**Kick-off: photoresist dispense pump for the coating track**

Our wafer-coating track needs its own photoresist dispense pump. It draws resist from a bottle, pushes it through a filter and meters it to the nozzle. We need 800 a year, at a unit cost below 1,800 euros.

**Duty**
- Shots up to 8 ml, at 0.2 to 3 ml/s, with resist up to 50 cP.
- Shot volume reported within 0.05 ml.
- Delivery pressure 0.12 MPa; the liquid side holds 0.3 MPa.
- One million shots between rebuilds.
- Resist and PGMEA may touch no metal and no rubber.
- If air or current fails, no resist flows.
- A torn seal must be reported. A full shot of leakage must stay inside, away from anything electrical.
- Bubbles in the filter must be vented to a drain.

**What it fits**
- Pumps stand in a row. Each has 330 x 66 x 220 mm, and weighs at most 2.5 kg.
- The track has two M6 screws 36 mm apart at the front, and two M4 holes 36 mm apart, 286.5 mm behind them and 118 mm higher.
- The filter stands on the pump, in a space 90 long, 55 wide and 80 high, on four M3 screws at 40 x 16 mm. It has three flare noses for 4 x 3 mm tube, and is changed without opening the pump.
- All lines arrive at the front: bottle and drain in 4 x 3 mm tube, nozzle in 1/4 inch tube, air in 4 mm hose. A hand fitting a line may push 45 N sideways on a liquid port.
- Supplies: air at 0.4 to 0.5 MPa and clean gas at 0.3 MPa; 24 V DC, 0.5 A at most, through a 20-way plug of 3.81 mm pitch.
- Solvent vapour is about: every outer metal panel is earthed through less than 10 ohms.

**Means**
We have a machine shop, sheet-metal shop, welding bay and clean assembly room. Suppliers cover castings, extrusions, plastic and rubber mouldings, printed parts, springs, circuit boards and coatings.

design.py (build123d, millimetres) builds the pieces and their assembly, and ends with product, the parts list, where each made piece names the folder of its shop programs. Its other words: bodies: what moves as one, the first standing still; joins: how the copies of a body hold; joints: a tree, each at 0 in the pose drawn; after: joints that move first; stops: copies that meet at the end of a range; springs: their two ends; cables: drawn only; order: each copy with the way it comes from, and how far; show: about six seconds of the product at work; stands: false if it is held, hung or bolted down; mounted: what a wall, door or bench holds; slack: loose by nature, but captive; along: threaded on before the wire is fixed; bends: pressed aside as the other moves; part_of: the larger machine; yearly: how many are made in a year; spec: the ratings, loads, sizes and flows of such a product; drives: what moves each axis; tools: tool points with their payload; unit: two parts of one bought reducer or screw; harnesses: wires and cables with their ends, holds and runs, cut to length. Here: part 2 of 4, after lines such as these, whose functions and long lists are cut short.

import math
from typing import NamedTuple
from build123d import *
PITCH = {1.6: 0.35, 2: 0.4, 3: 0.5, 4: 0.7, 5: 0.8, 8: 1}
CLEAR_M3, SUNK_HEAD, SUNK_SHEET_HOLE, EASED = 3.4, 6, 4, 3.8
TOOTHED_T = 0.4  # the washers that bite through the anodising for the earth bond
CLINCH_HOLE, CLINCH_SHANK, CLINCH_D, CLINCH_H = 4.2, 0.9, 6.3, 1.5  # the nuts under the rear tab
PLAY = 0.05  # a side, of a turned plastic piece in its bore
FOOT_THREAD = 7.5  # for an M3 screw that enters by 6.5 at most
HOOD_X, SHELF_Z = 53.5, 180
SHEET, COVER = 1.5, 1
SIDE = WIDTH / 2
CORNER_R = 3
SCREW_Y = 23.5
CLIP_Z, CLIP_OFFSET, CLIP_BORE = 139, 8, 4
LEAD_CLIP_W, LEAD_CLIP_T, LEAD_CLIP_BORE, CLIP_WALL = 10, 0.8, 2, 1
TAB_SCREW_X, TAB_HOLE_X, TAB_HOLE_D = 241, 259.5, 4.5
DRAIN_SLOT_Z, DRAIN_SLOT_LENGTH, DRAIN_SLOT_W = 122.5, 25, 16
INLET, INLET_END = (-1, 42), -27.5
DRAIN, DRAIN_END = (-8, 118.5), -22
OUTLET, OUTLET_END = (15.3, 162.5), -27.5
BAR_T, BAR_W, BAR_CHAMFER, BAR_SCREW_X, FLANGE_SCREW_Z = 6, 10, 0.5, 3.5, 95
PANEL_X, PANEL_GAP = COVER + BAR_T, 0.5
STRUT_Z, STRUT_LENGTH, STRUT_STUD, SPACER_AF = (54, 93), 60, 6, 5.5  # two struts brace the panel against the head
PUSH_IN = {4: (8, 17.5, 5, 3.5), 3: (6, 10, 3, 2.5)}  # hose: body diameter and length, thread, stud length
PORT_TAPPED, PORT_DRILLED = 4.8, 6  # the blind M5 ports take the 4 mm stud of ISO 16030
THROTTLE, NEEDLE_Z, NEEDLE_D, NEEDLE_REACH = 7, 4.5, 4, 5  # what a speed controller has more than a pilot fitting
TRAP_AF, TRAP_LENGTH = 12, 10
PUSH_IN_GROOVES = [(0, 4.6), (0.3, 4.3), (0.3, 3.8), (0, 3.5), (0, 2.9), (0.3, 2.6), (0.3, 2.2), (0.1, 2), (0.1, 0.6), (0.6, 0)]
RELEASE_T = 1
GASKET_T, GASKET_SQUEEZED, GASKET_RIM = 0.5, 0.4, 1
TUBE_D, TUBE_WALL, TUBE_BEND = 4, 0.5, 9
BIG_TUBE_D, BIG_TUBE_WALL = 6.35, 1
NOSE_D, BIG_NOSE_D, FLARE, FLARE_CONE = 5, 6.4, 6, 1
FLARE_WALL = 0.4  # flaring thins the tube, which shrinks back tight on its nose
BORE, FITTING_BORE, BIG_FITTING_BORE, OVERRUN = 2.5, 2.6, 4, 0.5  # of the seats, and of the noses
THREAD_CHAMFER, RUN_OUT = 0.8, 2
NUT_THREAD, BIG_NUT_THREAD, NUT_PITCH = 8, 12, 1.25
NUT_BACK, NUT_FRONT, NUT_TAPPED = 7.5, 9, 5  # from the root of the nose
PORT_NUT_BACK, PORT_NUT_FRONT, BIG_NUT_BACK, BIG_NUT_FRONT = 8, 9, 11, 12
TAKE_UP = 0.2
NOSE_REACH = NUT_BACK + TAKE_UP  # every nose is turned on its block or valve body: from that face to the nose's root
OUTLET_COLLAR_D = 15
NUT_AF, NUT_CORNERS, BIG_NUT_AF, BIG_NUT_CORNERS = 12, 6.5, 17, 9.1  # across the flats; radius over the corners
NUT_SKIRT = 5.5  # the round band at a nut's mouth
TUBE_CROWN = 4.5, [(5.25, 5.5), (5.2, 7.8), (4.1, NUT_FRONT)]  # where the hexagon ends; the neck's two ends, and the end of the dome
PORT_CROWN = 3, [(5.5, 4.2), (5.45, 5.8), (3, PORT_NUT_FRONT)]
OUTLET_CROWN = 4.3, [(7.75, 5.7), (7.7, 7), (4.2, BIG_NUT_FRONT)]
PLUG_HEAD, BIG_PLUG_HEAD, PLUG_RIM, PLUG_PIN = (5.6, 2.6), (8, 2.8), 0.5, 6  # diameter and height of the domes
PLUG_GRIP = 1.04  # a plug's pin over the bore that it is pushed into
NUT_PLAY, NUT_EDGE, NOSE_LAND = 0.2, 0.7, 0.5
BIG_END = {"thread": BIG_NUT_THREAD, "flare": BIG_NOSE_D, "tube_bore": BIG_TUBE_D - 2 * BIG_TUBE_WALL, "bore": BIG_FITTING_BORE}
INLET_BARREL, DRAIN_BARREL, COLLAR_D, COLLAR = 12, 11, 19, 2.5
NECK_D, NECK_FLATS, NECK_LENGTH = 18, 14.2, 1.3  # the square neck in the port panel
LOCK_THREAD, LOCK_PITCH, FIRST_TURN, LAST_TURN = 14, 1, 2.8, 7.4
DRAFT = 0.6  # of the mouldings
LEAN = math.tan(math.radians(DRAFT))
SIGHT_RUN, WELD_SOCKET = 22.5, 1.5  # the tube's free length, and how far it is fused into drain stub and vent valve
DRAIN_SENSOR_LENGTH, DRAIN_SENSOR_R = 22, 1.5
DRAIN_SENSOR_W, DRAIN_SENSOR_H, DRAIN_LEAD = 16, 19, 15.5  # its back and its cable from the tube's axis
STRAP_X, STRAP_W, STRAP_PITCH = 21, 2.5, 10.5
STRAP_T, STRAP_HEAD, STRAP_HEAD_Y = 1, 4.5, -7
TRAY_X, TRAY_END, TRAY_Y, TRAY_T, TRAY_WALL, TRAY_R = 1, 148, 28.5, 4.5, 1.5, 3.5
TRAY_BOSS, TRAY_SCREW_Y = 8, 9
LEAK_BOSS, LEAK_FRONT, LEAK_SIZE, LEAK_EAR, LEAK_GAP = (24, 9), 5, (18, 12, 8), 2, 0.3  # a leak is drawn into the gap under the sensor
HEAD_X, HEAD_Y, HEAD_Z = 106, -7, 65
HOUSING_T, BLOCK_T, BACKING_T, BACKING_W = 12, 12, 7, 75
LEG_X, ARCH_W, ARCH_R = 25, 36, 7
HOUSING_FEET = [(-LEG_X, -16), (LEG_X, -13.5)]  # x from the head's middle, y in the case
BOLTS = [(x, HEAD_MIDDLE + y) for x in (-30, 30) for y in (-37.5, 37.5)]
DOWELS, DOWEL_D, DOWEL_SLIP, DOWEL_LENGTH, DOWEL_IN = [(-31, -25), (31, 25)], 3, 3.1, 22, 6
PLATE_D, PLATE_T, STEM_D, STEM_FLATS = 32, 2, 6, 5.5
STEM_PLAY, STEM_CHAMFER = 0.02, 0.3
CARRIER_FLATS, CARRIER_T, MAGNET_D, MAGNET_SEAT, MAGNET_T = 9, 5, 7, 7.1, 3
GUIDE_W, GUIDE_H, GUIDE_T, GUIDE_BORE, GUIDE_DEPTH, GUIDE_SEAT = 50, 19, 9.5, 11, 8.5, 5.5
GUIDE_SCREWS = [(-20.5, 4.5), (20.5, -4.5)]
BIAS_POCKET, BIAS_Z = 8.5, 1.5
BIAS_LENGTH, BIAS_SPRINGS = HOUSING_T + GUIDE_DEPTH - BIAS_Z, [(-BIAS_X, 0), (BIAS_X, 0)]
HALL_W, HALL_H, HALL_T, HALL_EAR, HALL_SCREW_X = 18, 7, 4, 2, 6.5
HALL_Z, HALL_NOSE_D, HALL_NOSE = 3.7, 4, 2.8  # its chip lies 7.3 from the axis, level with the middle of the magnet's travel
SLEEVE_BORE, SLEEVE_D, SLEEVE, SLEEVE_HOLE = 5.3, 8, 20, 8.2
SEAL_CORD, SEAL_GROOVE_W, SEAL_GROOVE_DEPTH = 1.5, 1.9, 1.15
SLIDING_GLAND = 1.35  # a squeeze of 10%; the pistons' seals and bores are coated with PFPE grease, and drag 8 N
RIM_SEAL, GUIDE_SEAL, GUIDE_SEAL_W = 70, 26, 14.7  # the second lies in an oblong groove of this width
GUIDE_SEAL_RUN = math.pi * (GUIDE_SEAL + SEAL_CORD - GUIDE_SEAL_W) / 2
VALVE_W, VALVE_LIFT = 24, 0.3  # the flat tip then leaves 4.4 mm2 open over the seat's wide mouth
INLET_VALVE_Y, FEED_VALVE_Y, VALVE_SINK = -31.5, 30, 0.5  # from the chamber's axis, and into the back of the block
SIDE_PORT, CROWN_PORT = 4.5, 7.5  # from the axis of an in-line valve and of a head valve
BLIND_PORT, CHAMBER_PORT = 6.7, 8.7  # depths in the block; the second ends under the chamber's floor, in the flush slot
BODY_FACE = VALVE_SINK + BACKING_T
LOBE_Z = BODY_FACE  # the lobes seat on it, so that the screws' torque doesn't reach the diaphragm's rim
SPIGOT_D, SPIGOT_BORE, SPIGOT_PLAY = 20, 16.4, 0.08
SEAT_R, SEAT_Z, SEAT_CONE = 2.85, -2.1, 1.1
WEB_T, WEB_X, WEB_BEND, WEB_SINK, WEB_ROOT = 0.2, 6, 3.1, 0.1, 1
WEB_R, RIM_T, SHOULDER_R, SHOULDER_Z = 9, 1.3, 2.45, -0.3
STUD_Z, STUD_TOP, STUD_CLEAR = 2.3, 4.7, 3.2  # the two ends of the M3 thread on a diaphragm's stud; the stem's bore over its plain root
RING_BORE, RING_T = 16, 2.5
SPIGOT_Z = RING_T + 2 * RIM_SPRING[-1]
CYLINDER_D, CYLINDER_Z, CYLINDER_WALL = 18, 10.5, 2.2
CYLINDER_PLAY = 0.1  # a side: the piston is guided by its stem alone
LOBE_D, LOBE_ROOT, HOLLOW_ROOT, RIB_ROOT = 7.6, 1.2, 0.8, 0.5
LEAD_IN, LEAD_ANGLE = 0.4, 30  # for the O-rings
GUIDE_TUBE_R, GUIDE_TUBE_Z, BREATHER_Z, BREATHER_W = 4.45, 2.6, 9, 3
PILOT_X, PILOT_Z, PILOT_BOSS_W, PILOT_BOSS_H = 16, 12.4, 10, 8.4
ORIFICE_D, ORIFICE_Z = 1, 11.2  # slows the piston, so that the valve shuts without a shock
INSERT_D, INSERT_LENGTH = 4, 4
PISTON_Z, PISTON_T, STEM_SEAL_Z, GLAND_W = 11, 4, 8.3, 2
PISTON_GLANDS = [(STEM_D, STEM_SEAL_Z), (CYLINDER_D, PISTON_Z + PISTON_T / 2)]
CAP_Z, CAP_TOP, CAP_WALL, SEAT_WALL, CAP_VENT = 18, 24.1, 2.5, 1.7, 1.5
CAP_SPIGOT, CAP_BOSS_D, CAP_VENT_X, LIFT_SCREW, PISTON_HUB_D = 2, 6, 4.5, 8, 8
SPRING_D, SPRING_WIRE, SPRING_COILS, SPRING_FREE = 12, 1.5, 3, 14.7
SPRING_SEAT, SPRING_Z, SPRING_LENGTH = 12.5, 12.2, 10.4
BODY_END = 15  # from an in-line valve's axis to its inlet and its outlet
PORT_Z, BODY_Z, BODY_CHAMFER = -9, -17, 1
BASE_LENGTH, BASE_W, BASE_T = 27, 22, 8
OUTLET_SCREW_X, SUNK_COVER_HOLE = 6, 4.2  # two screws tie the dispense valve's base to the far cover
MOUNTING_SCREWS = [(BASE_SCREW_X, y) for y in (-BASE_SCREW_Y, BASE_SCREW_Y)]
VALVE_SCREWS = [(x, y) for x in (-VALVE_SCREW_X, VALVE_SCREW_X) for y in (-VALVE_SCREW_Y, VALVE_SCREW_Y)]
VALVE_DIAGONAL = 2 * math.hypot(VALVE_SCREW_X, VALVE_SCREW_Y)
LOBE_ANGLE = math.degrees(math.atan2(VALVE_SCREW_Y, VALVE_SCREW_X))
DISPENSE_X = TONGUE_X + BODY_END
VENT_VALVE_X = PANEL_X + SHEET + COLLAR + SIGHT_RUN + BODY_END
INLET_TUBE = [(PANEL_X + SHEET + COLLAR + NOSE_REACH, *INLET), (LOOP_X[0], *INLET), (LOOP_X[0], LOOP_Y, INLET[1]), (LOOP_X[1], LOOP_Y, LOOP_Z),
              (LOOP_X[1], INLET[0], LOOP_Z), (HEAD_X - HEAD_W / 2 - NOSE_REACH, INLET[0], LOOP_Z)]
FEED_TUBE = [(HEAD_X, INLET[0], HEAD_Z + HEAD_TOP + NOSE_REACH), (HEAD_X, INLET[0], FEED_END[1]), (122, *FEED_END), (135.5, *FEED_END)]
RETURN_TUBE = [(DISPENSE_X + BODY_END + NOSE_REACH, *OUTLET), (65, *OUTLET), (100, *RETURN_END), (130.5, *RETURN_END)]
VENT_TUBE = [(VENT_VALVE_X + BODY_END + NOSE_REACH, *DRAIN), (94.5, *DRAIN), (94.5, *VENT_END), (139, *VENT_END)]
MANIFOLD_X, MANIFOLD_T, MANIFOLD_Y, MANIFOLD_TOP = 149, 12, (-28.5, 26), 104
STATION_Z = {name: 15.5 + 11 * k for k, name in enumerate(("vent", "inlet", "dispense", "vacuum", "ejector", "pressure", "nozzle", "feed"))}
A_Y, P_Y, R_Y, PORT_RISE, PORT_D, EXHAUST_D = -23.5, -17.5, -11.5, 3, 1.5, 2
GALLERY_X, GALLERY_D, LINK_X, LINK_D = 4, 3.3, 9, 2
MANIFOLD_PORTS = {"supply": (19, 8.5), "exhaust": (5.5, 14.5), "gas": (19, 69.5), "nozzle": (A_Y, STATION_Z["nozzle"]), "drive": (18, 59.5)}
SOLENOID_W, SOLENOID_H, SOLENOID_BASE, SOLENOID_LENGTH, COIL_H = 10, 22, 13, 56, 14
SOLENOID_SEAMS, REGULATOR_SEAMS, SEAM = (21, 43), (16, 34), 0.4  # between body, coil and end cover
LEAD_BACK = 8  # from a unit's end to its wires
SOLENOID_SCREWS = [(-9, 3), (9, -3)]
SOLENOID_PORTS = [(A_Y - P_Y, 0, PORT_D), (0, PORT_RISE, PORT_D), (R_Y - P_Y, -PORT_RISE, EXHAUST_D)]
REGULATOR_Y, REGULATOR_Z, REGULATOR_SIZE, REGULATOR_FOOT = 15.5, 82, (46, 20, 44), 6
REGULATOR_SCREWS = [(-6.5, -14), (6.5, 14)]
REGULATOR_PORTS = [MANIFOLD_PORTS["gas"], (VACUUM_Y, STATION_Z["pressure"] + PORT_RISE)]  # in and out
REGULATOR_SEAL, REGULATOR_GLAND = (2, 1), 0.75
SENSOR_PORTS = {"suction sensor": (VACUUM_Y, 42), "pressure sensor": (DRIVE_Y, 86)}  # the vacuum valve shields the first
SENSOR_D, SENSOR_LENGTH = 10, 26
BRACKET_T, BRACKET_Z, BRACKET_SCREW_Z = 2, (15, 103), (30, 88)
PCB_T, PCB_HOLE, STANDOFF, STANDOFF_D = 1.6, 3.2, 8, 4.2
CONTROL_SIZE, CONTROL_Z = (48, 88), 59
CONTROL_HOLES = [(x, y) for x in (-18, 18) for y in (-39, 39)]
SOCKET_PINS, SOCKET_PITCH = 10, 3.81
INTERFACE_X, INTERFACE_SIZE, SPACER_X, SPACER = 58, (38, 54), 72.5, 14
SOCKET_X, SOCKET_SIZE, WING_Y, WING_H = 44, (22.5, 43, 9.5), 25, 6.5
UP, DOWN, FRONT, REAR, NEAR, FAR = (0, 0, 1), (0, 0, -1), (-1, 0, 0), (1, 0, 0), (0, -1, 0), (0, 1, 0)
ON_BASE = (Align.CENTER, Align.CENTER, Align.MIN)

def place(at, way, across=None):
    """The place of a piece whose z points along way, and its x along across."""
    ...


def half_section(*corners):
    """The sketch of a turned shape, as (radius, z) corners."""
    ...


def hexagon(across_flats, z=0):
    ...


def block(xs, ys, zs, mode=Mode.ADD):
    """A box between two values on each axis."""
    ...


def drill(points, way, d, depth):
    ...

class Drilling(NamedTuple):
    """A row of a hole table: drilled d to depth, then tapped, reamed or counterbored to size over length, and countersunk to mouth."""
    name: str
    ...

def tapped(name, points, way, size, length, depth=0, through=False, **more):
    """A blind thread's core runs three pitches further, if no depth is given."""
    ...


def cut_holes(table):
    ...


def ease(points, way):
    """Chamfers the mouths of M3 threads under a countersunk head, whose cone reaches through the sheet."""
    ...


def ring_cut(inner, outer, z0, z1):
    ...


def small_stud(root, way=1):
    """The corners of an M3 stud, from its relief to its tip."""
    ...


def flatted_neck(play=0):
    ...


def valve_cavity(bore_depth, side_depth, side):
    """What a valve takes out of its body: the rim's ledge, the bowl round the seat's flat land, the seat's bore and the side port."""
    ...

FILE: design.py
def make_magnet_carrier():
    """Its hexagon head meets the bush at the end of the stroke"""
    with BuildPart() as part:
        extrude(hexagon(CARRIER_FLATS), CARRIER_T)
        revolve(half_section((0, 0), *small_stud(0, -1)), Axis.Z)
        drill([(0, 0, CARRIER_T)], DOWN, MAGNET_SEAT, MAGNET_T)
    return part.part


def guide_seal_line():
    """The middle of the guide seal's groove."""
    with BuildSketch() as sketch:
        SlotCenterToCenter(GUIDE_SEAL_RUN, GUIDE_SEAL_W)
    return sketch.wire()


def guide_cap_holes():
    return [Drilling("guide screws", [(x, y, GUIDE_T) for x, y in GUIDE_SCREWS], DOWN, CLEAR_M3,
                     GUIDE_T, through=True, then="counterbore", size=6, length=GUIDE_T - GUIDE_SEAT),
            Drilling("bias springs", [(x, y, 0) for x, y in BIAS_SPRINGS], UP, BIAS_POCKET, GUIDE_DEPTH, point=180),
            Drilling("sensor's nose", [(0, GUIDE_H / 2, HALL_Z)], NEAR, HALL_NOSE_D + 2 * PLAY, HALL_NOSE + 2 * PLAY, point=180),
            tapped("sensor screws", [(x, GUIDE_H / 2, HALL_Z) for x in (-HALL_SCREW_X, HALL_SCREW_X)], NEAR, 2, 3.7, 4.5)]


def make_guide_cap():
    """Seats the bias springs and closes the air side over the magnet, so that no seal slides"""
    with BuildPart() as part:
        with BuildSketch():
            RectangleRounded(GUIDE_W, GUIDE_H, CORNER_R)
        extrude(amount=GUIDE_T)
        drill([(0, 0, 0)], UP, GUIDE_BORE, GUIDE_DEPTH)
        with BuildSketch():
            SlotCenterToCenter(GUIDE_SEAL_RUN, GUIDE_SEAL_W + SEAL_GROOVE_W)
            SlotCenterToCenter(GUIDE_SEAL_RUN, GUIDE_SEAL_W - SEAL_GROOVE_W, mode=Mode.SUBTRACT)
        extrude(amount=SEAL_GROOVE_DEPTH, mode=Mode.SUBTRACT)
        cut_holes(guide_cap_holes())
    return part.part


# ---------------------------------------------------------------- Liquid valves


def valve_body_holes():
    return [Drilling("tie screws", [(x, y, BODY_FACE) for x, y in VALVE_SCREWS], DOWN, CLEAR_M3, BODY_FACE - BODY_Z, through=True)]


def in_line_body():
    """In by the nose and the side port at -x, out through the seat at +x, so that the shut seat keeps the web's breathing from the nozzle."""
    nose, cavity = flare_nose(NOSE_REACH), valve_cavity(*BODY_PORTS)
    with BuildPart() as part:
        block((-BODY_END, BODY_END), (-VALVE_W / 2, VALVE_W / 2), (BODY_Z, BODY_FACE))
        chamfer(part.edges().filter_by(Axis.Z), BODY_CHAMFER)
        add(BODY_INLET[0] * nose)
        add(BODY_CAVITY * cavity, mode=Mode.SUBTRACT)
        cut_holes([nose_bore(*BODY_INLET), *valve_body_holes()])
    return part.part


def make_dispense_valve_body():
    """Its outlet is the pump's: the nose for 1/4 inch tube."""
    with BuildPart() as part:
        add(in_line_body())
        add(BODY_OUTLET[0] * outlet_nose())
        cut_holes([nose_bore(*BODY_OUTLET, OUTLET_REACH, **BIG_END)])
    return part.part


def vent_outlet_holes():
    mouth, depth = (BODY_END, 0, PORT_Z), BODY_OUTLET[1]
    return [Drilling("weld socket", [mouth], FRONT, BIG_TUBE_D, WELD_SOCKET, point=180),
            Drilling("outlet", [mouth], FRONT, BIG_FITTING_BORE, depth)]


def make_vent_valve_body():
    """Its outlet is a socket for the sight tube"""
    with BuildPart() as part:
        add(in_line_body())
        cut_holes(vent_outlet_holes())
    return part.part


def valve_base_holes():
    return [tapped("tie screws", [(x, y, 0) for x, y in VALVE_SCREWS], UP, 3, BASE_T, through=True),
            tapped("mounting screws", [(x, y, 0) for x, y in MOUNTING_SCREWS], UP, 3, BASE_T, through=True, mouth=EASED)]


def make_valve_base():
    """Nut plate for an in-line valve's four tie screws and two mounting screws"""
    with BuildPart() as part:
        Box(BASE_LENGTH, BASE_W, BASE_T, align=ON_BASE)
        cut_holes(valve_base_holes())
    return part.part


def outlet_base_holes():
    return [*valve_base_holes(),
            tapped("cover screws", [(x, SIDE - OUTLET[0], BASE_T / 2) for x in (-OUTLET_SCREW_X, OUTLET_SCREW_X)],
                   NEAR, 3, 5.5, mouth=SUNK_COVER_HOLE)]


def make_outlet_base():
    """The dispense valve's nut plate reaches to the far cover, which spares the shelf the push of a hand on the outlet"""
    with BuildPart() as part:
        block((-BASE_LENGTH / 2, BASE_LENGTH / 2), (-BASE_W / 2, SIDE - OUTLET[0]), (0, BASE_T))
        cut_holes(outlet_base_holes())
    return part.part


def arch_foot(side, z, thickness=0, sink=0):
    """Where the web's face, or its back, meets the level z on the inner (-1) or the outer side."""
    return WEB_X + side * math.sqrt((WEB_BEND + thickness + sink)**2 - (z - SEAT_Z + sink)**2), z


def make_valve_diaphragm():
    """Flat tip, arched web and thick rim in one piece, made shut. The spring's load passes by the shoulder; the stud only lifts"""
    rim, crown = SPIGOT_D / 2 - PLAY, SEAT_Z + WEB_BEND
    tip, ledge = arch_foot(-1, SEAT_Z), arch_foot(1, -RIM_T)
    inner, outer = arch_foot(-1, SHOULDER_Z, WEB_T, WEB_SINK), arch_foot(1, 0, WEB_T, WEB_SINK)
    with BuildPart() as part:
        with BuildSketch(Plane.XZ) as section:
            with BuildLine():
                Polyline(inner, (1.5, SHOULDER_Z), (1.5, STUD_TOP - STEM_CHAMFER), (1.5 - STEM_CHAMFER, STUD_TOP), (0, STUD_TOP), (0, SEAT_Z), tip)
                ThreePointArc(tip, (WEB_X, crown), ledge)
                Polyline(ledge, (rim, -RIM_T), (rim, 0), outer)
                ThreePointArc(outer, (WEB_X, crown + WEB_T), inner)
            make_face()
            fillet([section.vertices().sort_by_distance((*root, 0))[0] for root in (inner, outer)], WEB_ROOT)
        revolve(axis=Axis.Z)
    return part.part


def make_backing_ring():
    """Backs the diaphragm's rim, and brings the load of two disc springs to it; its cone stands clear of the web"""
    bore, edge = RING_BORE / 2, SPIGOT_D / 2 - SPIGOT_PLAY
    with BuildPart() as part:
        revolve(half_section((WEB_R, 0), (edge, 0), (edge, RING_T), (bore, RING_T), (bore, WEB_R - bore)), Axis.Z)
    return part.part


def lobed_outline(z):
    """The outline of a valve's housing and cap: the cylinder's wall, with a lobe for each screw."""
    with BuildSketch(Plane.XY.offset(z)) as sketch:
        Circle(CYLINDER_D / 2 + CYLINDER_WALL)
        for turn in (LOBE_ANGLE, -LOBE_ANGLE):
            SlotCenterToCenter(VALVE_DIAGONAL, LOBE_D, rotation=turn)
        fillet(sketch.vertices().sort_by_distance((0, 0, 0))[:8], LOBE_ROOT)
    return sketch.sketch


def make_valve_housing():
    """Moulded air cylinder. Its spigot presses the two disc springs that its guide tube centres.
    A torn diaphragm drains by the breather beside the pilot port, which on every valve opens over the drip tray"""
    spigot, hollow, stem, bore = SPIGOT_D / 2 - SPIGOT_PLAY, SPIGOT_BORE / 2, STEM_D / 2, CYLINDER_D / 2
    height, lead = CAP_Z - LOBE_Z, LEAD_IN / math.tan(math.radians(LEAD_ANGLE))
    with BuildPart() as part:
        extrude(lobed_outline(LOBE_Z), height, taper=DRAFT)
        with BuildSketch(Plane.XY.offset(LOBE_Z)):
            Rectangle(2 * PILOT_X, PILOT_BOSS_W, align=(Align.MIN, Align.CENTER))
        extrude(amount=PILOT_BOSS_H, taper=DRAFT)
        fillet(part.edges(Select.NEW), RIB_ROOT)
        split(bisect_by=Plane.YZ.offset(PILOT_X), keep=Keep.BOTTOM)
        with Locations((0, 0, SPIGOT_Z)):
            Cone(spigot - LEAN * (LOBE_Z - SPIGOT_Z), spigot, LOBE_Z - SPIGOT_Z, align=ON_BASE)
        Cylinder((hollow + GUIDE_TUBE_R) / 2, SPIGOT_Z, align=ON_BASE)
        with BuildSketch(Plane.XZ) as inside:
            Polygon((0, 0), (hollow, 0), (hollow - LEAN * BREATHER_Z, BREATHER_Z), (GUIDE_TUBE_R + LEAN * BREATHER_Z, BREATHER_Z),
                    (GUIDE_TUBE_R, GUIDE_TUBE_Z), (stem, GUIDE_TUBE_Z), (stem, CYLINDER_Z - lead), (stem + LEAD_IN, CYLINDER_Z),
                    (bore, CYLINDER_Z), (bore, CAP_Z - lead), (bore + LEAD_IN, CAP_Z), (0, CAP_Z), align=None)
            fillet(inside.vertices().filter_by_position(Axis.Y, BREATHER_Z - 0.1, BREATHER_Z + 0.1), HOLLOW_ROOT)
        revolve(axis=Axis.Z, mode=Mode.SUBTRACT)
        with Locations(*((x, y, LOBE_Z) for x, y in VALVE_SCREWS)):
            Cone(CLEAR_M3 / 2 + LEAN * height, CLEAR_M3 / 2, height, align=ON_BASE, mode=Mode.SUBTRACT)
        drill([(PILOT_X, 0, PILOT_Z)], FRONT, INSERT_D, INSERT_LENGTH + 1)
        drill([(PILOT_X, 0, ORIFICE_Z)], FRONT, ORIFICE_D, PILOT_X - stem)
        block(((hollow + GUIDE_TUBE_R) / 2, PILOT_X), (-BREATHER_W / 2, BREATHER_W / 2), (LOBE_Z, BREATHER_Z), Mode.SUBTRACT)
    return part.part


def make_valve_piston():
    """Pilot air under its head lifts the diaphragm's tip: 90 N at 0.4 MPa,
    against 59 N of spring, 8 of the greased seals and 5 of the web, until its hub meets the lift screw"""
    stem, head, top = STEM_D / 2 - PLAY, CYLINDER_D / 2 - CYLINDER_PLAY, PISTON_Z + PISTON_T
    with BuildPart() as part:
        revolve(half_section((0, SHOULDER_Z), (SHOULDER_R, SHOULDER_Z), (stem, SHOULDER_Z + WEB_ROOT), (stem, PISTON_Z),
                             (head, PISTON_Z), (head, top), (0, top)), Axis.Z)
        for bore, z in PISTON_GLANDS:
            ring_cut(bore / 2 - SLIDING_GLAND, bore, z - GLAND_W / 2, z + GLAND_W / 2)
        ring_cut(PISTON_HUB_D / 2, SPRING_SEAT / 2, SPRING_Z, top)
        cut_holes([PISTON_THREAD])
        drill([(0, 0, SHOULDER_Z)], UP, STUD_CLEAR, STUD_Z - SHOULDER_Z)
    return part.part


def make_valve_cap():
    """Moulded spring seat. The boss inside the spring takes the screw that stops the piston, and so sets the lift"""
    foot, seat, spigot, boss = CAP_Z - CAP_SPIGOT, SPRING_Z + SPRING_LENGTH, CYLINDER_D / 2 - CYLINDER_PLAY, CAP_BOSS_D / 2
    with BuildPart() as part:
        extrude(lobed_outline(CAP_Z), CAP_WALL, taper=DRAFT)
        with BuildSketch(Plane.XY.offset(CAP_Z)):
            Circle(SPRING_SEAT / 2 + SEAT_WALL)
        extrude(amount=CAP_TOP - CAP_Z, taper=DRAFT)
        fillet([*part.edges(Select.NEW), *part.edges().group_by(Axis.Z)[-1]], HOLLOW_ROOT)
        revolve(half_section((0, foot), (spigot - LEAN * CAP_SPIGOT, foot), (spigot, CAP_Z), (0, CAP_Z)), Axis.Z)
        with BuildSketch(Plane.XZ) as pocket:
            Polygon((boss, foot), (SPRING_SEAT / 2, foot), (SPRING_SEAT / 2 - LEAN * (seat - foot), seat),
                    (boss + LEAN * (seat - foot), seat), align=None)
            fillet(pocket.vertices().sort_by_distance((boss, seat, 0))[0], RIB_ROOT)
        revolve(axis=Axis.Z, mode=Mode.SUBTRACT)
        cut_holes([LIFT_THREAD])
        drill([(CAP_VENT_X, 0, seat)], UP, CAP_VENT, CAP_TOP - seat)
        drill([(x, y, CAP_Z) for x, y in VALVE_SCREWS], UP, CLEAR_M3, CAP_WALL)
    return part.part


def make_valve_spring():
    """Drawn at its fitted length, where it shuts the valve with 55 N:
    against 8 N of the seals, and 23 N on the web at 0.2 MPa or 34 N at 0.3"""
    return make_ring(SPRING_D - 2 * SPRING_WIRE, SPRING_D, SPRING_LENGTH)  # the tube that the coil fills


# ---------------------------------------------------------------- Liquid fittings and tubes


def flare_end(root, thread=NUT_THREAD, flare=NOSE_D, tube_bore=TUBE_D - 2 * TUBE_WALL, bore=FITTING_BORE, land=NOSE_LAND):
    """The corners of a thread's end and of the nose that a flared tube goes over; the nut seals the tube on the nose's cone."""
    r, run = thread / 2, FLARE_CONE / ((flare - tube_bore) / 2)
    nose, tip = flare / 2, bore / 2 + land
    return [(r, root - THREAD_CHAMFER), (r - THREAD_CHAMFER, root), (nose, root), (nose, root + FLARE), (tip, root + FLARE + run * (nose - tip))]


def flare_nose(reach, foot=((NUT_THREAD / 2, 0),), **sizes):
    """Thread and nose, before they are bored, on the corners of a foot."""
    end = flare_end(reach, **sizes)
    with BuildPart() as part:
        revolve(half_section((0, foot[0][1]), *foot, *end, (0, end[-1][1])), Axis.Z)
    return part.part


def nose_bore(at, depth, reach=NOSE_REACH, **sizes):
    """From the tip of a nose to a depth under the face that it stands on."""
    length, bore = flare_end(reach, **sizes)[-1][1], sizes.get("bore", FITTING_BORE)
    return Drilling("passage", [tuple((at * Pos(0, 0, length)).position)], tuple(-at.z_axis.direction), bore, length + depth)


def outlet_nose():
    collar = [(OUTLET_COLLAR_D / 2, 0), (OUTLET_COLLAR_D / 2, OUTLET_COLLAR), (BIG_NUT_THREAD / 2, OUTLET_COLLAR)]
    return flare_nose(OUTLET_REACH, collar, **BIG_END)


def bulkhead(reach, barrel):
    """Collar behind the panel (z = 0), a square neck in it against turning, the lock nut's thread, and a barrel on which the port nut seats."""
    lock, seat = LOCK_THREAD / 2, reach - PORT_NUT_BACK - TAKE_UP
    with BuildPart() as part:
        add(flare_nose(reach, [(COLLAR_D / 2, -COLLAR), (COLLAR_D / 2, 0), (lock, 0), (lock, LAST_TURN - THREAD_CHAMFER),
                               (lock - THREAD_CHAMFER, LAST_TURN), (barrel / 2, LAST_TURN), (barrel / 2, seat), (NUT_THREAD / 2, seat)]))
        extrude(flatted_neck(), NECK_LENGTH)
    return part.part


def make_inlet_union():
    """Its inner end is a nose for the inlet tube"""
    with BuildPart() as part:
        add(bulkhead(UNION_REACH, INLET_BARREL))
        add(UNION_NOSE * flare_nose(NOSE_REACH))
        Hole(FITTING_BORE / 2)
    return part.part


def make_drain_stub():
    """Its inner end is a socket for the sight tube"""
    with BuildPart() as part:
        add(bulkhead(DRAIN_REACH, DRAIN_BARREL))
        Hole(FITTING_BORE / 2)
        drill([(0, 0, -COLLAR)], UP, BIG_TUBE_D, WELD_SOCKET)
    return part.part


def make_sight_tube():
    """Clear extruded tube, 6.35 x 4.35"""
    return make_ring(BIG_TUBE_D - 2 * BIG_TUBE_WALL, BIG_TUBE_D, SIGHT_RUN + 2 * WELD_SOCKET)

def flare_nut(back, across_flats, corners, shoulder, crown, thread=NUT_THREAD, flare=NOSE_D + 2 * FLARE_WALL, tube=TUBE_D):
    """A moulded nut with a round skirt, a hexagon and a domed crown. Its inner cone presses the flare on the nose; z = 0 is the root of the nose."""
    front, parting = crown[-1][1], NUT_EDGE - back
    run = FLARE_CONE / ((flare - tube) / 2)
    throat = FLARE + FLARE_CONE - run * NUT_PLAY
    neck, seat, mouth = (d / 2 + NUT_PLAY for d in (tube, flare, thread))
    inside = [(neck + LEAN * (front - throat), front), (neck, throat), (seat, throat - FLARE_CONE),
              (seat, NUT_TAPPED), (thread / 2, NUT_TAPPED), (thread / 2, RUN_OUT - back), (mouth, RUN_OUT - back), (mouth, -back)]
    outside = [(corners - NUT_EDGE, -back), (corners, parting), (corners - LEAN * (shoulder - parting), shoulder)]
    with BuildPart() as part:
        with BuildSketch(Plane.XZ):
            with BuildLine():
                wall = Polyline(crown[-1], *inside, *outside, *crown[:-1])
                TangentArc(*crown[-2:], tangent=wall % 1)
            make_face()
        revolve(axis=Axis.Z)
        with BuildPart(mode=Mode.INTERSECT):
            extrude(hexagon(across_flats, NUT_SKIRT - back), back + front, taper=DRAFT)
            extrude(hexagon(2 * across_flats, -back), NUT_SKIRT)
    return part.part


def make_tube_nut():
    return flare_nut(NUT_BACK, NUT_AF, NUT_CORNERS, *TUBE_CROWN)


def make_port_nut():
    return flare_nut(PORT_NUT_BACK, NUT_AF, NUT_CORNERS, *PORT_CROWN)


def make_outlet_nut():
    return flare_nut(BIG_NUT_BACK, BIG_NUT_AF, BIG_NUT_CORNERS, *OUTLET_CROWN, BIG_NUT_THREAD, BIG_NOSE_D + 2 * BIG_TUBE_WALL, BIG_TUBE_D)


def tube_ends(points, across=None):
    """The place of each flare's mouth, with z pointing into the tube."""
    return [place(a, tuple((Vector(b) - Vector(a)).normalized()), across) for a, b in (points[:2], points[:-3:-1])]


def flared_tube(points):
    """A heat-bent tube, flared at both ends after its nuts are on; its origin is the first mouth."""
    points = [tuple(Vector(at) - Vector(points[0])) for at in points]
    bore, cone = TUBE_D / 2 - TUBE_WALL, FLARE + FLARE_CONE
    with BuildPart() as flare:
        revolve(half_section((NOSE_D / 2, 0), (NOSE_D / 2 + FLARE_WALL, 0), (NOSE_D / 2 + FLARE_WALL, FLARE),
                             (TUBE_D / 2, cone), (bore, cone), (NOSE_D / 2, FLARE)), Axis.Z)
    necks = [end * Pos(0, 0, cone) for end in tube_ends(points)]
    with BuildPart() as part:
        with BuildLine():
            FilletPolyline(necks[0].position, *points[1:-1], necks[1].position, radius=TUBE_BEND)
        with BuildSketch(Plane(necks[0])):
            Circle(TUBE_D / 2)
            Circle(bore, mode=Mode.SUBTRACT)
        sweep()
        with Locations(*tube_ends(points)):
            add(flare.part)
    return part.part


def make_inlet_tube():
    return flared_tube(INLET_TUBE)


def make_feed_tube():
    return flared_tube(FEED_TUBE)


def make_return_tube():
    return flared_tube(RETURN_TUBE)


def make_vent_tube():
    return flared_tube(VENT_TUBE)


# ---------------------------------------------------------------- Air manifold and boards


def deep_holes():
    """The gun-drilled galleries and links."""
    return [Drilling(name, [mouth], way, d, depth) for name, d, holes in (("gallery", GALLERY_D, GALLERIES), ("link", LINK_D, LINKS))
            for mouth, way, depth in holes if way != REAR]


def air_manifold_holes():
    pilots = [STATION_Z[name] for name in (*VALVES, "nozzle")]
    linked = [STATION_Z[name] for name in ("vacuum", "ejector", "pressure")]
    to_links = [*((A_Y, z) for z in linked), *((P_Y, z + PORT_RISE) for z in linked), REGULATOR_PORTS[1]]
    to_galleries = [*((P_Y, z + PORT_RISE) for z in pilots), SENSOR_PORTS["pressure sensor"]]
    exhausts = [(R_Y, z - PORT_RISE) for z in (*pilots, STATION_Z["ejector"])]  # the vacuum and pressure valves only open and shut

    def on_valve_face(points):
        return [(MANIFOLD_T, y, z) for y, z in points]

    def plugs(name, holes, size):
        """A plug wedges in the tap's lead when it is flush."""
        ways, lead = dict.fromkeys(way for mouth, way, reach in holes), round(1.6 * PITCH[size], 1)
        return [tapped(name, [mouth for mouth, its_way, reach in holes if its_way == way], way, size, size + lead, size + 2 * lead)
                for way in ways]

    return [*plugs("gallery plugs", GALLERIES, 4),
            *plugs("link plugs", LINKS, 3),
            Drilling("cross links", [mouth for mouth, way, depth in LINKS if way == REAR], REAR, PORT_D, LINK_X),
            tapped("hose ports", [(0, *at) for at in MANIFOLD_PORTS.values()], REAR, 5, PORT_TAPPED, PORT_DRILLED),
            tapped("pilot ports", [(0, A_Y, STATION_Z[name]) for name in VALVES], REAR, 3, 3.5),
            tapped("sensor ports", on_valve_face(SENSOR_PORTS.values()), FRONT, 5, 3.8, 5.1),
            Drilling("ports to the fittings", on_valve_face([*((A_Y, z) for z in pilots), REGULATOR_PORTS[0]]),
                     FRONT, PORT_D, MANIFOLD_T - GALLERY_X),
            Drilling("ports to the galleries", on_valve_face(to_galleries), FRONT, PORT_D, MANIFOLD_T - GALLERY_X),
            Drilling("exhaust ports", on_valve_face(exhausts), FRONT, EXHAUST_D, MANIFOLD_T - GALLERY_X),
            Drilling("ports to the links", on_valve_face(to_links), FRONT, PORT_D, MANIFOLD_T - LINK_X),
            tapped("solenoid screws", on_valve_face((P_Y + y, station + z) for station in STATION_Z.values() for y, z in SOLENOID_SCREWS),
                   FRONT, 1.6, 3.3),
            tapped("regulator screws", on_valve_face((REGULATOR_Y + y, REGULATOR_Z + z) for y, z in REGULATOR_SCREWS), FRONT, 3, 5),
            tapped("bracket screws", [(MANIFOLD_T / 2, MANIFOLD_Y[1], z) for z in BRACKET_SCREW_Z], NEAR, 3, FOOT_THREAD)]


def make_air_manifold():
    """Supply, exhaust and drive galleries near the fitting face, and links that cross behind them. The regulator feeds the pressure valve
    and the ejector, and so sets the suction too. Without current the drive gallery vents by the vacuum valve and the ejector"""
    with BuildPart() as part:
        block((0, MANIFOLD_T), MANIFOLD_Y, (SHEET, MANIFOLD_TOP))
        cut_holes(deep_holes())
        cut_holes(air_manifold_holes())
    return part.part


def make_control_board():
    """Controller, solenoid drivers, regulator command and sensor inputs"""
    with BuildPart() as part:
        with BuildSketch():
            Rectangle(*CONTROL_SIZE)
            with Locations(*CONTROL_HOLES):
                Circle(PCB_HOLE / 2, mode=Mode.SUBTRACT)
        extrude(amount=PCB_T)
    return part.part


def make_interface_board():
    """Fuse, reverse-polarity diode, surge clamp and two optocouplers behind the host socket"""
    with BuildPart() as part:
        with BuildSketch():
            Rectangle(*INTERFACE_SIZE, align=(Align.MIN, Align.CENTER))
            with Locations(*((x - INTERFACE_X, y) for x, y in SPACERS)):
                Circle(PCB_HOLE / 2, mode=Mode.SUBTRACT)
        extrude(amount=PCB_T)
    return part.part


# ---------------------------------------------------------------- Bought parts


def shank(d, length):
    return [(0, -length), (0.38 * d, -length), (d / 2, 0.12 * d - length)]


def cross_recess(top, width=3.2, depth=1.6):
    for plane in (Plane.XZ, Plane.YZ):
        with BuildSketch(plane) as wing:
            Polygon((-0.5, top - depth), (0.5, top - depth), (width / 2, top), (-width / 2, top), align=None)
        extrude(wing.sketch, 0.4, both=True, mode=Mode.SUBTRACT)


def domed(corners, crown, top):
    """The sketch of a turned shape that ends in a dome, from its last corner to a flat of radius crown."""
    r, z = corners[-1]
    with BuildSketch(Plane.XZ) as sketch:
        with BuildLine():
            Polyline((crown, top), (0, top), *corners)
            SagittaArc((crown, top), (r, z), math.hypot(r - crown, top - z) / 8)
        make_face()
    return sketch.sketch


def make_cross_screw(length, head_d=5.6, head_h=2.4, crown=1.6):
    """M3 pan head, or the wider and lower binding head."""
    with BuildPart() as part:
        revolve(domed([*shank(3, length), (1.5, 0), (head_d / 2, 0), (head_d / 2, head_h - 1.3)], crown, head_h), Axis.Z)
        cross_recess(head_h)
    return part.part


def make_sunk_screw(length):
    with BuildPart() as part:
        revolve(half_section(*shank(3, length), (1.5, 1.5 - SUNK_HEAD / 2), (SUNK_HEAD / 2 - 0.15, -0.15),
                             (SUNK_HEAD / 2 - 0.15, 0), (0, 0)), Axis.Z)
        cross_recess(0)
    return part.part


def make_cap_screw(d, length, head_d, key):
    with BuildPart() as part:
        revolve(half_section(*shank(d, length), (d / 2, 0), (head_d / 2, 0), (head_d / 2, 0.9 * d), (head_d / 2 - 0.08 * d, d), (0, d)),
                Axis.Z)
        extrude(hexagon(key, d), -0.55 * d, mode=Mode.SUBTRACT)
    return part.part


def make_set_screw(d, length=0):
    with BuildPart() as part:
        revolve(half_section(*shank(d, length or d), (d / 2, 0), (0, 0)), Axis.Z)
        extrude(hexagon(d / 2), -0.4 * d, mode=Mode.SUBTRACT)
    return part.part


def make_hex_nut(d, across_flats, height):
    with BuildPart() as part:
        extrude(hexagon(across_flats), height)
        Hole(d / 2)
    return part.part


def make_board_spacer():
    with BuildPart() as part:
        extrude(hexagon(SPACER_AF), SPACER)
        Hole(1.5)
        ease([(0, 0, 0)], UP)
        ease([(0, 0, SPACER)], DOWN)
    return part.part


def make_strut():
    """Hexagon spacer with a tapped hole at z = 0 and a stud at its other end."""
    with BuildPart() as part:
        extrude(hexagon(SPACER_AF), STRUT_LENGTH)
        Cylinder(1.5, STRUT_LENGTH + STRUT_STUD, align=ON_BASE)
        drill([(0, 0, 0)], UP, 3, STRUT_STUD + 1)
    return part.part


def make_ring(bore, d, height):
    with BuildPart() as part:
        Cylinder(d / 2, height, align=ON_BASE)
        if bore:
            Hole(bore / 2)
    return part.part


def make_toothed_washer(bore=3.2, d=6, teeth=6):
    """Its teeth point inward, and are drawn pressed flat."""
    with BuildPart() as part:
        with BuildSketch():
            Circle(d / 2)
            Circle(bore / 2, mode=Mode.SUBTRACT)
            with PolarLocations(bore / 2, teeth):
                Rectangle((d - bore) / 2, 2 * TOOTHED_T, mode=Mode.SUBTRACT)
        extrude(amount=TOOTHED_T)
    return part.part


def make_insert():
    """Without its knurl"""
    with BuildPart() as part:
        revolve(half_section((1.5, 0), (INSERT_D / 2, 0), (INSERT_D / 2, -INSERT_LENGTH), (1.5, -INSERT_LENGTH)), Axis.Z)
    return part.part


def make_o_ring(bore, cord):
    with BuildPart() as part:
        Torus((bore + cord) / 2, cord / 2)
    return part.part


def make_guide_seal():
    """An O-ring, drawn as it lies in its oblong groove."""
    line = guide_seal_line()
    with BuildPart() as part:
        with BuildSketch(Plane(line @ 0, z_dir=line % 0)):
            Circle(SEAL_CORD / 2)
        sweep(path=line)
    return part.part


def make_disc_spring(d, bore, thickness, height):
    """Drawn as it sits, pressed to its fitted height."""
    with BuildPart() as part:
        revolve(half_section((bore / 2, height - thickness), (d / 2, 0), (d / 2, thickness), (bore / 2, height)), Axis.Z)
    return part.part


def make_clinch_nut():
    with BuildPart() as part:
        Cylinder(CLINCH_D / 2, CLINCH_H, align=ON_BASE)
        Cylinder(CLINCH_HOLE / 2, 2 * CLINCH_SHANK)
        Hole(1.5)
    return part.part


def gasket_recess(thread):
    """The shoulder round it bears on the port's face, and limits the gasket's squeeze."""
    ring_cut(thread / 2, thread / 2 + GASKET_RIM + 0.2, 0, GASKET_SQUEEZED)


def make_port_gasket(thread):
    with BuildPart() as part:
        with Locations((0, 0, GASKET_SQUEEZED / 2)):
            Cylinder(thread / 2 + GASKET_RIM, GASKET_T)
        Hole(thread / 2)
    return part.part


def make_push_in_fitting(hose, longer=0):
    """Round body with a hexagon socket inside; the hose goes in through the release ring."""
    d, length, thread, stud = PUSH_IN[hose]
    r, top = d / 2, length + longer - RELEASE_T
    mouth = [(r - deep, top - back) for deep, back in PUSH_IN_GROOVES]
    with BuildPart() as part:
        revolve(half_section(*shank(thread, stud), (thread / 2, 0), (r, 0), *mouth, (0, top)), Axis.Z)
        gasket_recess(thread)
        drill([(0, 0, top)], DOWN, hose, 0.7 * length)
        drill([(0, 0, top)], DOWN, hose + 1, 2)
        extrude(hexagon(thread / 2, -stud), length + longer, mode=Mode.SUBTRACT)
    return part.part


def make_speed_controller():
    """A pilot fitting with a needle across its bore. It is set like a hole of 0.17, for a stroke of 15 ms each way"""
    with BuildPart() as part:
        add(make_push_in_fitting(3, THROTTLE))
        with BuildSketch(Plane.XZ.offset(NEEDLE_REACH)):
            with Locations((0, NEEDLE_Z)):
                Circle(NEEDLE_D / 2)
        extrude(amount=NEEDLE_D / 2 - NEEDLE_REACH)
        block((-NEEDLE_D, NEEDLE_D), (-NEEDLE_REACH, 2 * SEAM - NEEDLE_REACH), (NEEDLE_Z - SEAM, NEEDLE_Z + SEAM), Mode.SUBTRACT)
    return part.part


def make_liquid_trap():
    """Its membrane passes gas, and keeps the resist of a torn diaphragm from the manifold"""
    thread, stud = PUSH_IN[4][2:]
    with BuildPart() as part:
        extrude(hexagon(TRAP_AF), TRAP_LENGTH)
        revolve(half_section(*shank(thread, stud), (thread / 2, 0), (0, 0)), Axis.Z)
        gasket_recess(thread)
        drill([(0, 0, TRAP_LENGTH)], DOWN, thread, PORT_TAPPED)
        Hole(BORE / 2)
    return part.part


def make_release_ring(hose):
    d, length = PUSH_IN[hose][:2]
    bore, rim, seat = hose / 2, d / 2 - 0.3, length - RELEASE_T
    with BuildPart() as part:
        revolve(half_section((bore, seat - 2), (bore + 0.5, seat - 2), (bore + 0.5, seat), (rim, seat),
                             (rim, length - 0.4), (rim - 0.4, length), (bore, length)), Axis.Z)
    return part.part


def make_port_plug(head_d, head_h, tube, nut_front, **sizes):
    """Shipping plug with a domed head: its tapered pin is pushed into the bore of the nose."""
    tip, nose = flare_end(-nut_front, **sizes)[-1]
    pin, rim = (tip - NOSE_LAND) * PLUG_GRIP, (head_d / 2, PLUG_RIM)
    with BuildPart() as part:
        with BuildSketch(Plane.XZ):
            with BuildLine():
                Polyline((0, head_h), *shank(2 * (pin - LEAN * PLUG_PIN), PLUG_PIN - nose),
                         (pin, nose + 0.3), (tube / 2, nose + 0.3), (tube / 2, 0), (head_d / 2, 0), rim)
                TangentArc((0, head_h), rim, tangent=(1, 0))
            make_face()
        revolve(axis=Axis.Z)
    return part.part


def station_base(height=SOLENOID_BASE):
    """The foot that every 10 mm unit has on the manifold, with its work, supply and exhaust ports."""
    block((0, height), (-SOLENOID_H / 2, SOLENOID_H / 2), (-SOLENOID_W / 2, SOLENOID_W / 2))
    drill([(0, y, z) for y, z in SOLENOID_SCREWS], REAR, 1.8, height)
    for y, z, d in SOLENOID_PORTS:
        drill([(0, y, z)], REAR, d, 3)


def make_station_gasket():
    with BuildPart() as part:
        station_base(GASKET_T)
    return part.part


def seams(places, width, height, corner=0.6):
    with BuildSketch(*(Plane.YZ.offset(x) for x in places)) as sketch:
        Rectangle(width + 1, height + 1)
        RectangleRounded(width - 2 * SEAM, height - 2 * SEAM, corner, mode=Mode.SUBTRACT)
    extrude(sketch.sketch, SEAM, mode=Mode.SUBTRACT)


def make_solenoid_valve():
    with BuildPart() as part:
        block((SOLENOID_BASE, SOLENOID_LENGTH), (-COIL_H / 2, COIL_H / 2), (-SOLENOID_W / 2, SOLENOID_W / 2))
        chamfer(part.edges().filter_by(Axis.X), 0.6)
        station_base()
        drill([(SOLENOID_BASE / 2, -SOLENOID_H / 2, -1.5)], FAR, 3, 1)  # manual override
        drill([(SOLENOID_LENGTH - LEAD_BACK, -COIL_H / 2, 0)], FAR, 2.5, SEAM)  # lamp
        seams(SOLENOID_SEAMS, COIL_H, SOLENOID_W)
    return part.part


def make_ejector():
    with BuildPart() as part:
        block((SOLENOID_BASE, SOLENOID_LENGTH), (-COIL_H / 2, COIL_H / 2), (-SOLENOID_W / 2, SOLENOID_W / 2))
        station_base()
        block((20, 42), (-COIL_H / 2, 1 - COIL_H / 2), (-2.5, 2.5), Mode.SUBTRACT)  # filter window
        seams(SOLENOID_SEAMS[1:], COIL_H, SOLENOID_W)
    return part.part


def make_regulator():
    (length, width, height), (seal, cord) = REGULATOR_SIZE, REGULATOR_SEAL
    ports = [(0, y - REGULATOR_Y, z - REGULATOR_Z) for y, z in REGULATOR_PORTS]
    with BuildPart() as part:
        block((0, length), (-width / 2, width / 2), (-height / 2, height / 2))
        chamfer(part.edges().filter_by(Axis.X), 0.6)
        seams(REGULATOR_SEAMS, width, height)
        with BuildSketch(Plane.YZ.offset(REGULATOR_FOOT)):
            with Locations(*REGULATOR_SCREWS):
                Rectangle(8, 10)
        extrude(amount=length, mode=Mode.SUBTRACT)
        drill([(0, y, z) for y, z in REGULATOR_SCREWS], REAR, CLEAR_M3, REGULATOR_FOOT)
        drill(ports, REAR, seal + 2 * cord + 0.2, REGULATOR_GLAND)
        drill(ports, REAR, PORT_D, 4)
    return part.part


def make_pressure_sensor():
    with BuildPart() as part:
        revolve(half_section(*shank(5, 3.3), (2.5, 0), (2.5, 5), (SENSOR_D / 2, 5), (SENSOR_D / 2, SENSOR_LENGTH - 1),
                             (SENSOR_D / 2 - 1, SENSOR_LENGTH), (0, SENSOR_LENGTH)), Axis.Z)
        extrude(hexagon(8), 5)
        gasket_recess(5)
        drill([(0, 0, -3.3)], UP, PORT_D, 6)
    return part.part


def make_stroke_sensor():
    """It reads the direction of the magnet's field, 30 mT or more, which turns through 120 degrees in a stroke"""
    with BuildPart() as part:
        Box(HALL_W, HALL_H, HALL_EAR, align=ON_BASE)
        Box(HALL_W / 2, HALL_H, HALL_T, align=ON_BASE)
        Cylinder(HALL_NOSE_D / 2, 2 * HALL_NOSE)
        drill([(x, 0, 0) for x in (-HALL_SCREW_X, HALL_SCREW_X)], UP, 2.2, HALL_EAR)
    return part.part


def make_leak_sensor():
    """Its ear lies on z = 0, round its screw; the window in its sole looks at the tray's floor"""
    (length, width, height), front, sole = LEAK_SIZE, LEAK_FRONT, TRAY_WALL + LEAK_GAP - TRAY_T
    with BuildPart() as part:
        block((front, front + length), (-width / 2, width / 2), (sole, sole + height))
        fillet(part.edges().filter_by(Axis.Z), DRAIN_SENSOR_R)
        block((-TRAY_BOSS / 2, front), (-TRAY_BOSS / 2, TRAY_BOSS / 2), (0, LEAK_EAR))
        drill([(0, 0, 0)], UP, CLEAR_M3, LEAK_EAR)
    return part.part


def strapped_outline():
    """The section of drain sensor and sight tube together: the sensor's cheeks run onto the tube at 45 degrees."""
    half, apex = DRAIN_SENSOR_W / 2, BIG_TUBE_D / math.sqrt(2)
    with BuildSketch(Plane.YZ) as sketch:
        Polygon((apex, 0), (apex - half, half), (-DRAIN_SENSOR_H, half), (-DRAIN_SENSOR_H, -half), (apex - half, -half), align=None)
        fillet(sketch.vertices().sort_by(Axis.X)[:-1], DRAIN_SENSOR_R)
        fillet(sketch.vertices().sort_by(Axis.X)[-1], BIG_TUBE_D / 2)
    return sketch.sketch


def make_drain_sensor():
    """Lamp and receiver face each other across its saddle; x is the axis of the sight tube."""
    ends = (-DRAIN_SENSOR_LENGTH / 2, DRAIN_SENSOR_LENGTH / 2)
    with BuildPart() as part:
        extrude(strapped_outline(), DRAIN_SENSOR_LENGTH / 2, both=True)
        fillet(part.faces().filter_by(Axis.X).edges(), DRAIN_SENSOR_R / 2)
        block(ends, (0, BIG_TUBE_D), (-BIG_TUBE_D, BIG_TUBE_D), Mode.SUBTRACT)
        drill([(ends[0], 0, 0)], REAR, BIG_TUBE_D, DRAIN_SENSOR_LENGTH)
    return part.part


def make_cable_tie():
    """Drawn tight, with its tail cut off."""
    loop, head = strapped_outline(), STRAP_HEAD / 2
    with BuildPart() as part:
        extrude(offset(loop, STRAP_T, mode=Mode.PRIVATE), STRAP_W / 2, both=True)
        extrude(loop, STRAP_W / 2, both=True, mode=Mode.SUBTRACT)
        block((-head, head), (STRAP_HEAD_Y - head, STRAP_HEAD_Y + head), (DRAIN_SENSOR_W / 2, DRAIN_SENSOR_W / 2 + STRAP_HEAD))
    return part.part


def make_host_socket():
    """20 ways in two rows; the wings at its ends spring out before the wall. Its origin is the middle of its mouth."""
    (length, width, height), wall = SOCKET_SIZE, HOOD_X - SOCKET_X
    with BuildPart() as part:
        block((0, length), (-width / 2, width / 2), (-height / 2, height / 2))
        block((wall + SHEET, wall + 2 * SHEET), (-WING_Y - 1.5, WING_Y + 1.5), (-WING_H / 2, WING_H / 2))
        with BuildSketch():
            Polygon((0.5, width / 2 - 0.5), (2, width / 2 - 0.5), (2, width / 2 + 0.3), (wall + 1.2, WING_Y - 1.1),
                    (wall + 1.2, WING_Y - 0.1), (wall - 0.1, WING_Y - 0.1),
                    (wall - 0.1, WING_Y + 0.6), (5, WING_Y - 0.7), (1, width / 2 + 1), align=None)
            mirror(about=Plane.XZ)
        extrude(amount=WING_H / 2, both=True)
        block((0, 9), (1.2 - width / 2, width / 2 - 1.2), (1.2 - height / 2, height / 2 - 1.2), Mode.SUBTRACT)
        block((3.3, 6.3), (-7, 7), (0, height), Mode.SUBTRACT)  # window for the plug's latch
        with BuildSketch(Plane.YZ.offset(9)):
            with GridLocations(SOCKET_PITCH, SOCKET_PITCH, SOCKET_PINS, 2):
                Rectangle(1.2, 0.6)
        extrude(amount=-6.5)
    return part.part


def make_cable_clip():
    """P-clip: its foot lies on z = 0, and the bundle runs along x."""
    r = CLIP_BORE / 2 + CLIP_WALL
    with BuildPart() as part:
        with BuildSketch(Plane.YZ):
            with Locations((-CLIP_OFFSET, 0)):
                Rectangle(CLIP_OFFSET + 4, 2, align=(Align.MIN, Align.MIN))
            with Locations((-CLIP_OFFSET, r)):
                Circle(r)
                Circle(CLIP_BORE / 2, mode=Mode.SUBTRACT)
        extrude(amount=4, both=True)
        drill([(0, 0, 0)], UP, CLEAR_M3, 2)
    return part.part


def make_lead_clip():
    """Its sticky foot lies on z = 0, and the cable runs along x"""
    r = LEAD_CLIP_BORE / 2 + CLIP_WALL
    with BuildPart() as part:
        with BuildSketch():
            RectangleRounded(LEAD_CLIP_W, LEAD_CLIP_W, CLIP_WALL)
        extrude(amount=LEAD_CLIP_T)
        block((-r, r), (-r, r), (0, 2 * r))
        fillet(part.edges().filter_by(Axis.X).group_by(Axis.Z)[-1], CLIP_WALL)
        drill([(-LEAD_CLIP_W / 2, 0, r)], REAR, LEAD_CLIP_BORE, LEAD_CLIP_W)
    return part.part


# ---------------------------------------------------------------- Places

STAY = (HEAD_X + HOUSING_FEET[1][0], HOUSING_FEET[1][1])  # one screw ties deck, hood and head together
FOOT_SCREWS, TRAY_SCREWS = [(HEAD_X + x, y) for x, y in HOUSING_FEET], [(HEAD_X + x, TRAY_SCREW_Y) for x in (-LEG_X, LEG_X)]
BASE_SCREWS = [*FOOT_SCREWS, *TRAY_SCREWS, (BAR_SCREW_X, -SCREW_Y)]
STRUTS = [(HEAD_Y + BLOCK_T + BACKING_T / 2, z) for z in STRUT_Z]
SHELF_SCREWS = [(DISPENSE_X - x, OUTLET[0] + y) for x, y in MOUNTING_SCREWS]
OUTLET_SCREWS = [(DISPENSE_X + x, SHELF_Z - SHEET - BASE_T / 2) for x in (-OUTLET_SCREW_X, OUTLET_SCREW_X)]
LIP_SCREWS = [(VENT_VALVE_X - PANEL_X - x, DRAIN[0] + y) for x, y in MOUNTING_SCREWS]
DRAIN_SLOT, FLANGE_SCREW = (DRAIN_SLOT_Z, -SIDE - DRAIN[0]), (FLANGE_SCREW_Z, SCREW_Y - SIDE)
TAB_SCREWS = [(TAB_SCREW_X, y) for y in (-SCREW_Y, SCREW_Y)]
SPACERS = [(SPACER_X, y) for y in (-SCREW_Y, SCREW_Y)]
BRACKET_SCREWS = [(MANIFOLD_X + MANIFOLD_T / 2, MANIFOLD_Y[1] + BRACKET_T, z) for z in BRACKET_SCREW_Z]
INLET_ROOT, DRAIN_ROOT, OUTLET_ROOT = INLET_END + PORT_NUT_FRONT, DRAIN_END + PORT_NUT_FRONT, OUTLET_END + BIG_NUT_FRONT
UNION_REACH, DRAIN_REACH, OUTLET_REACH = PANEL_X + SHEET - INLET_ROOT, PANEL_X + SHEET - DRAIN_ROOT, DISPENSE_X - BODY_END - OUTLET_ROOT
OUTLET_COLLAR = OUTLET_REACH - BIG_NUT_BACK - TAKE_UP
UNION_NOSE = place((0, 0, -COLLAR), DOWN)
BULKHEADS = [place((PANEL_X, *at), FRONT) for at in (INLET, DRAIN)]

HEAD = place((HEAD_X, HEAD_Y, HEAD_Z), NEAR)
HEAD_HOLES = [("sleeves", BOLTS, SLEEVE_HOLE), ("dowels", DOWELS, DOWEL_SLIP)]
HEAD_VALVES = [place((0, y, VALVE_SINK - BLOCK_T), DOWN, FAR) for y in (INLET_VALVE_Y, FEED_VALVE_Y)]
# Of each cavity: the depths of seat bore and side port, and how far apart they are
HEAD_PORTS, BODY_PORTS = [(BLIND_PORT, CHAMBER_PORT, CROWN_PORT), (CHAMBER_PORT, BLIND_PORT, CROWN_PORT)], (-PORT_Z, -PORT_Z, SIDE_PORT)
FLUSH_ENDS = INLET_VALVE_Y + CROWN_PORT - OVERRUN, FEED_VALVE_Y + OVERRUN
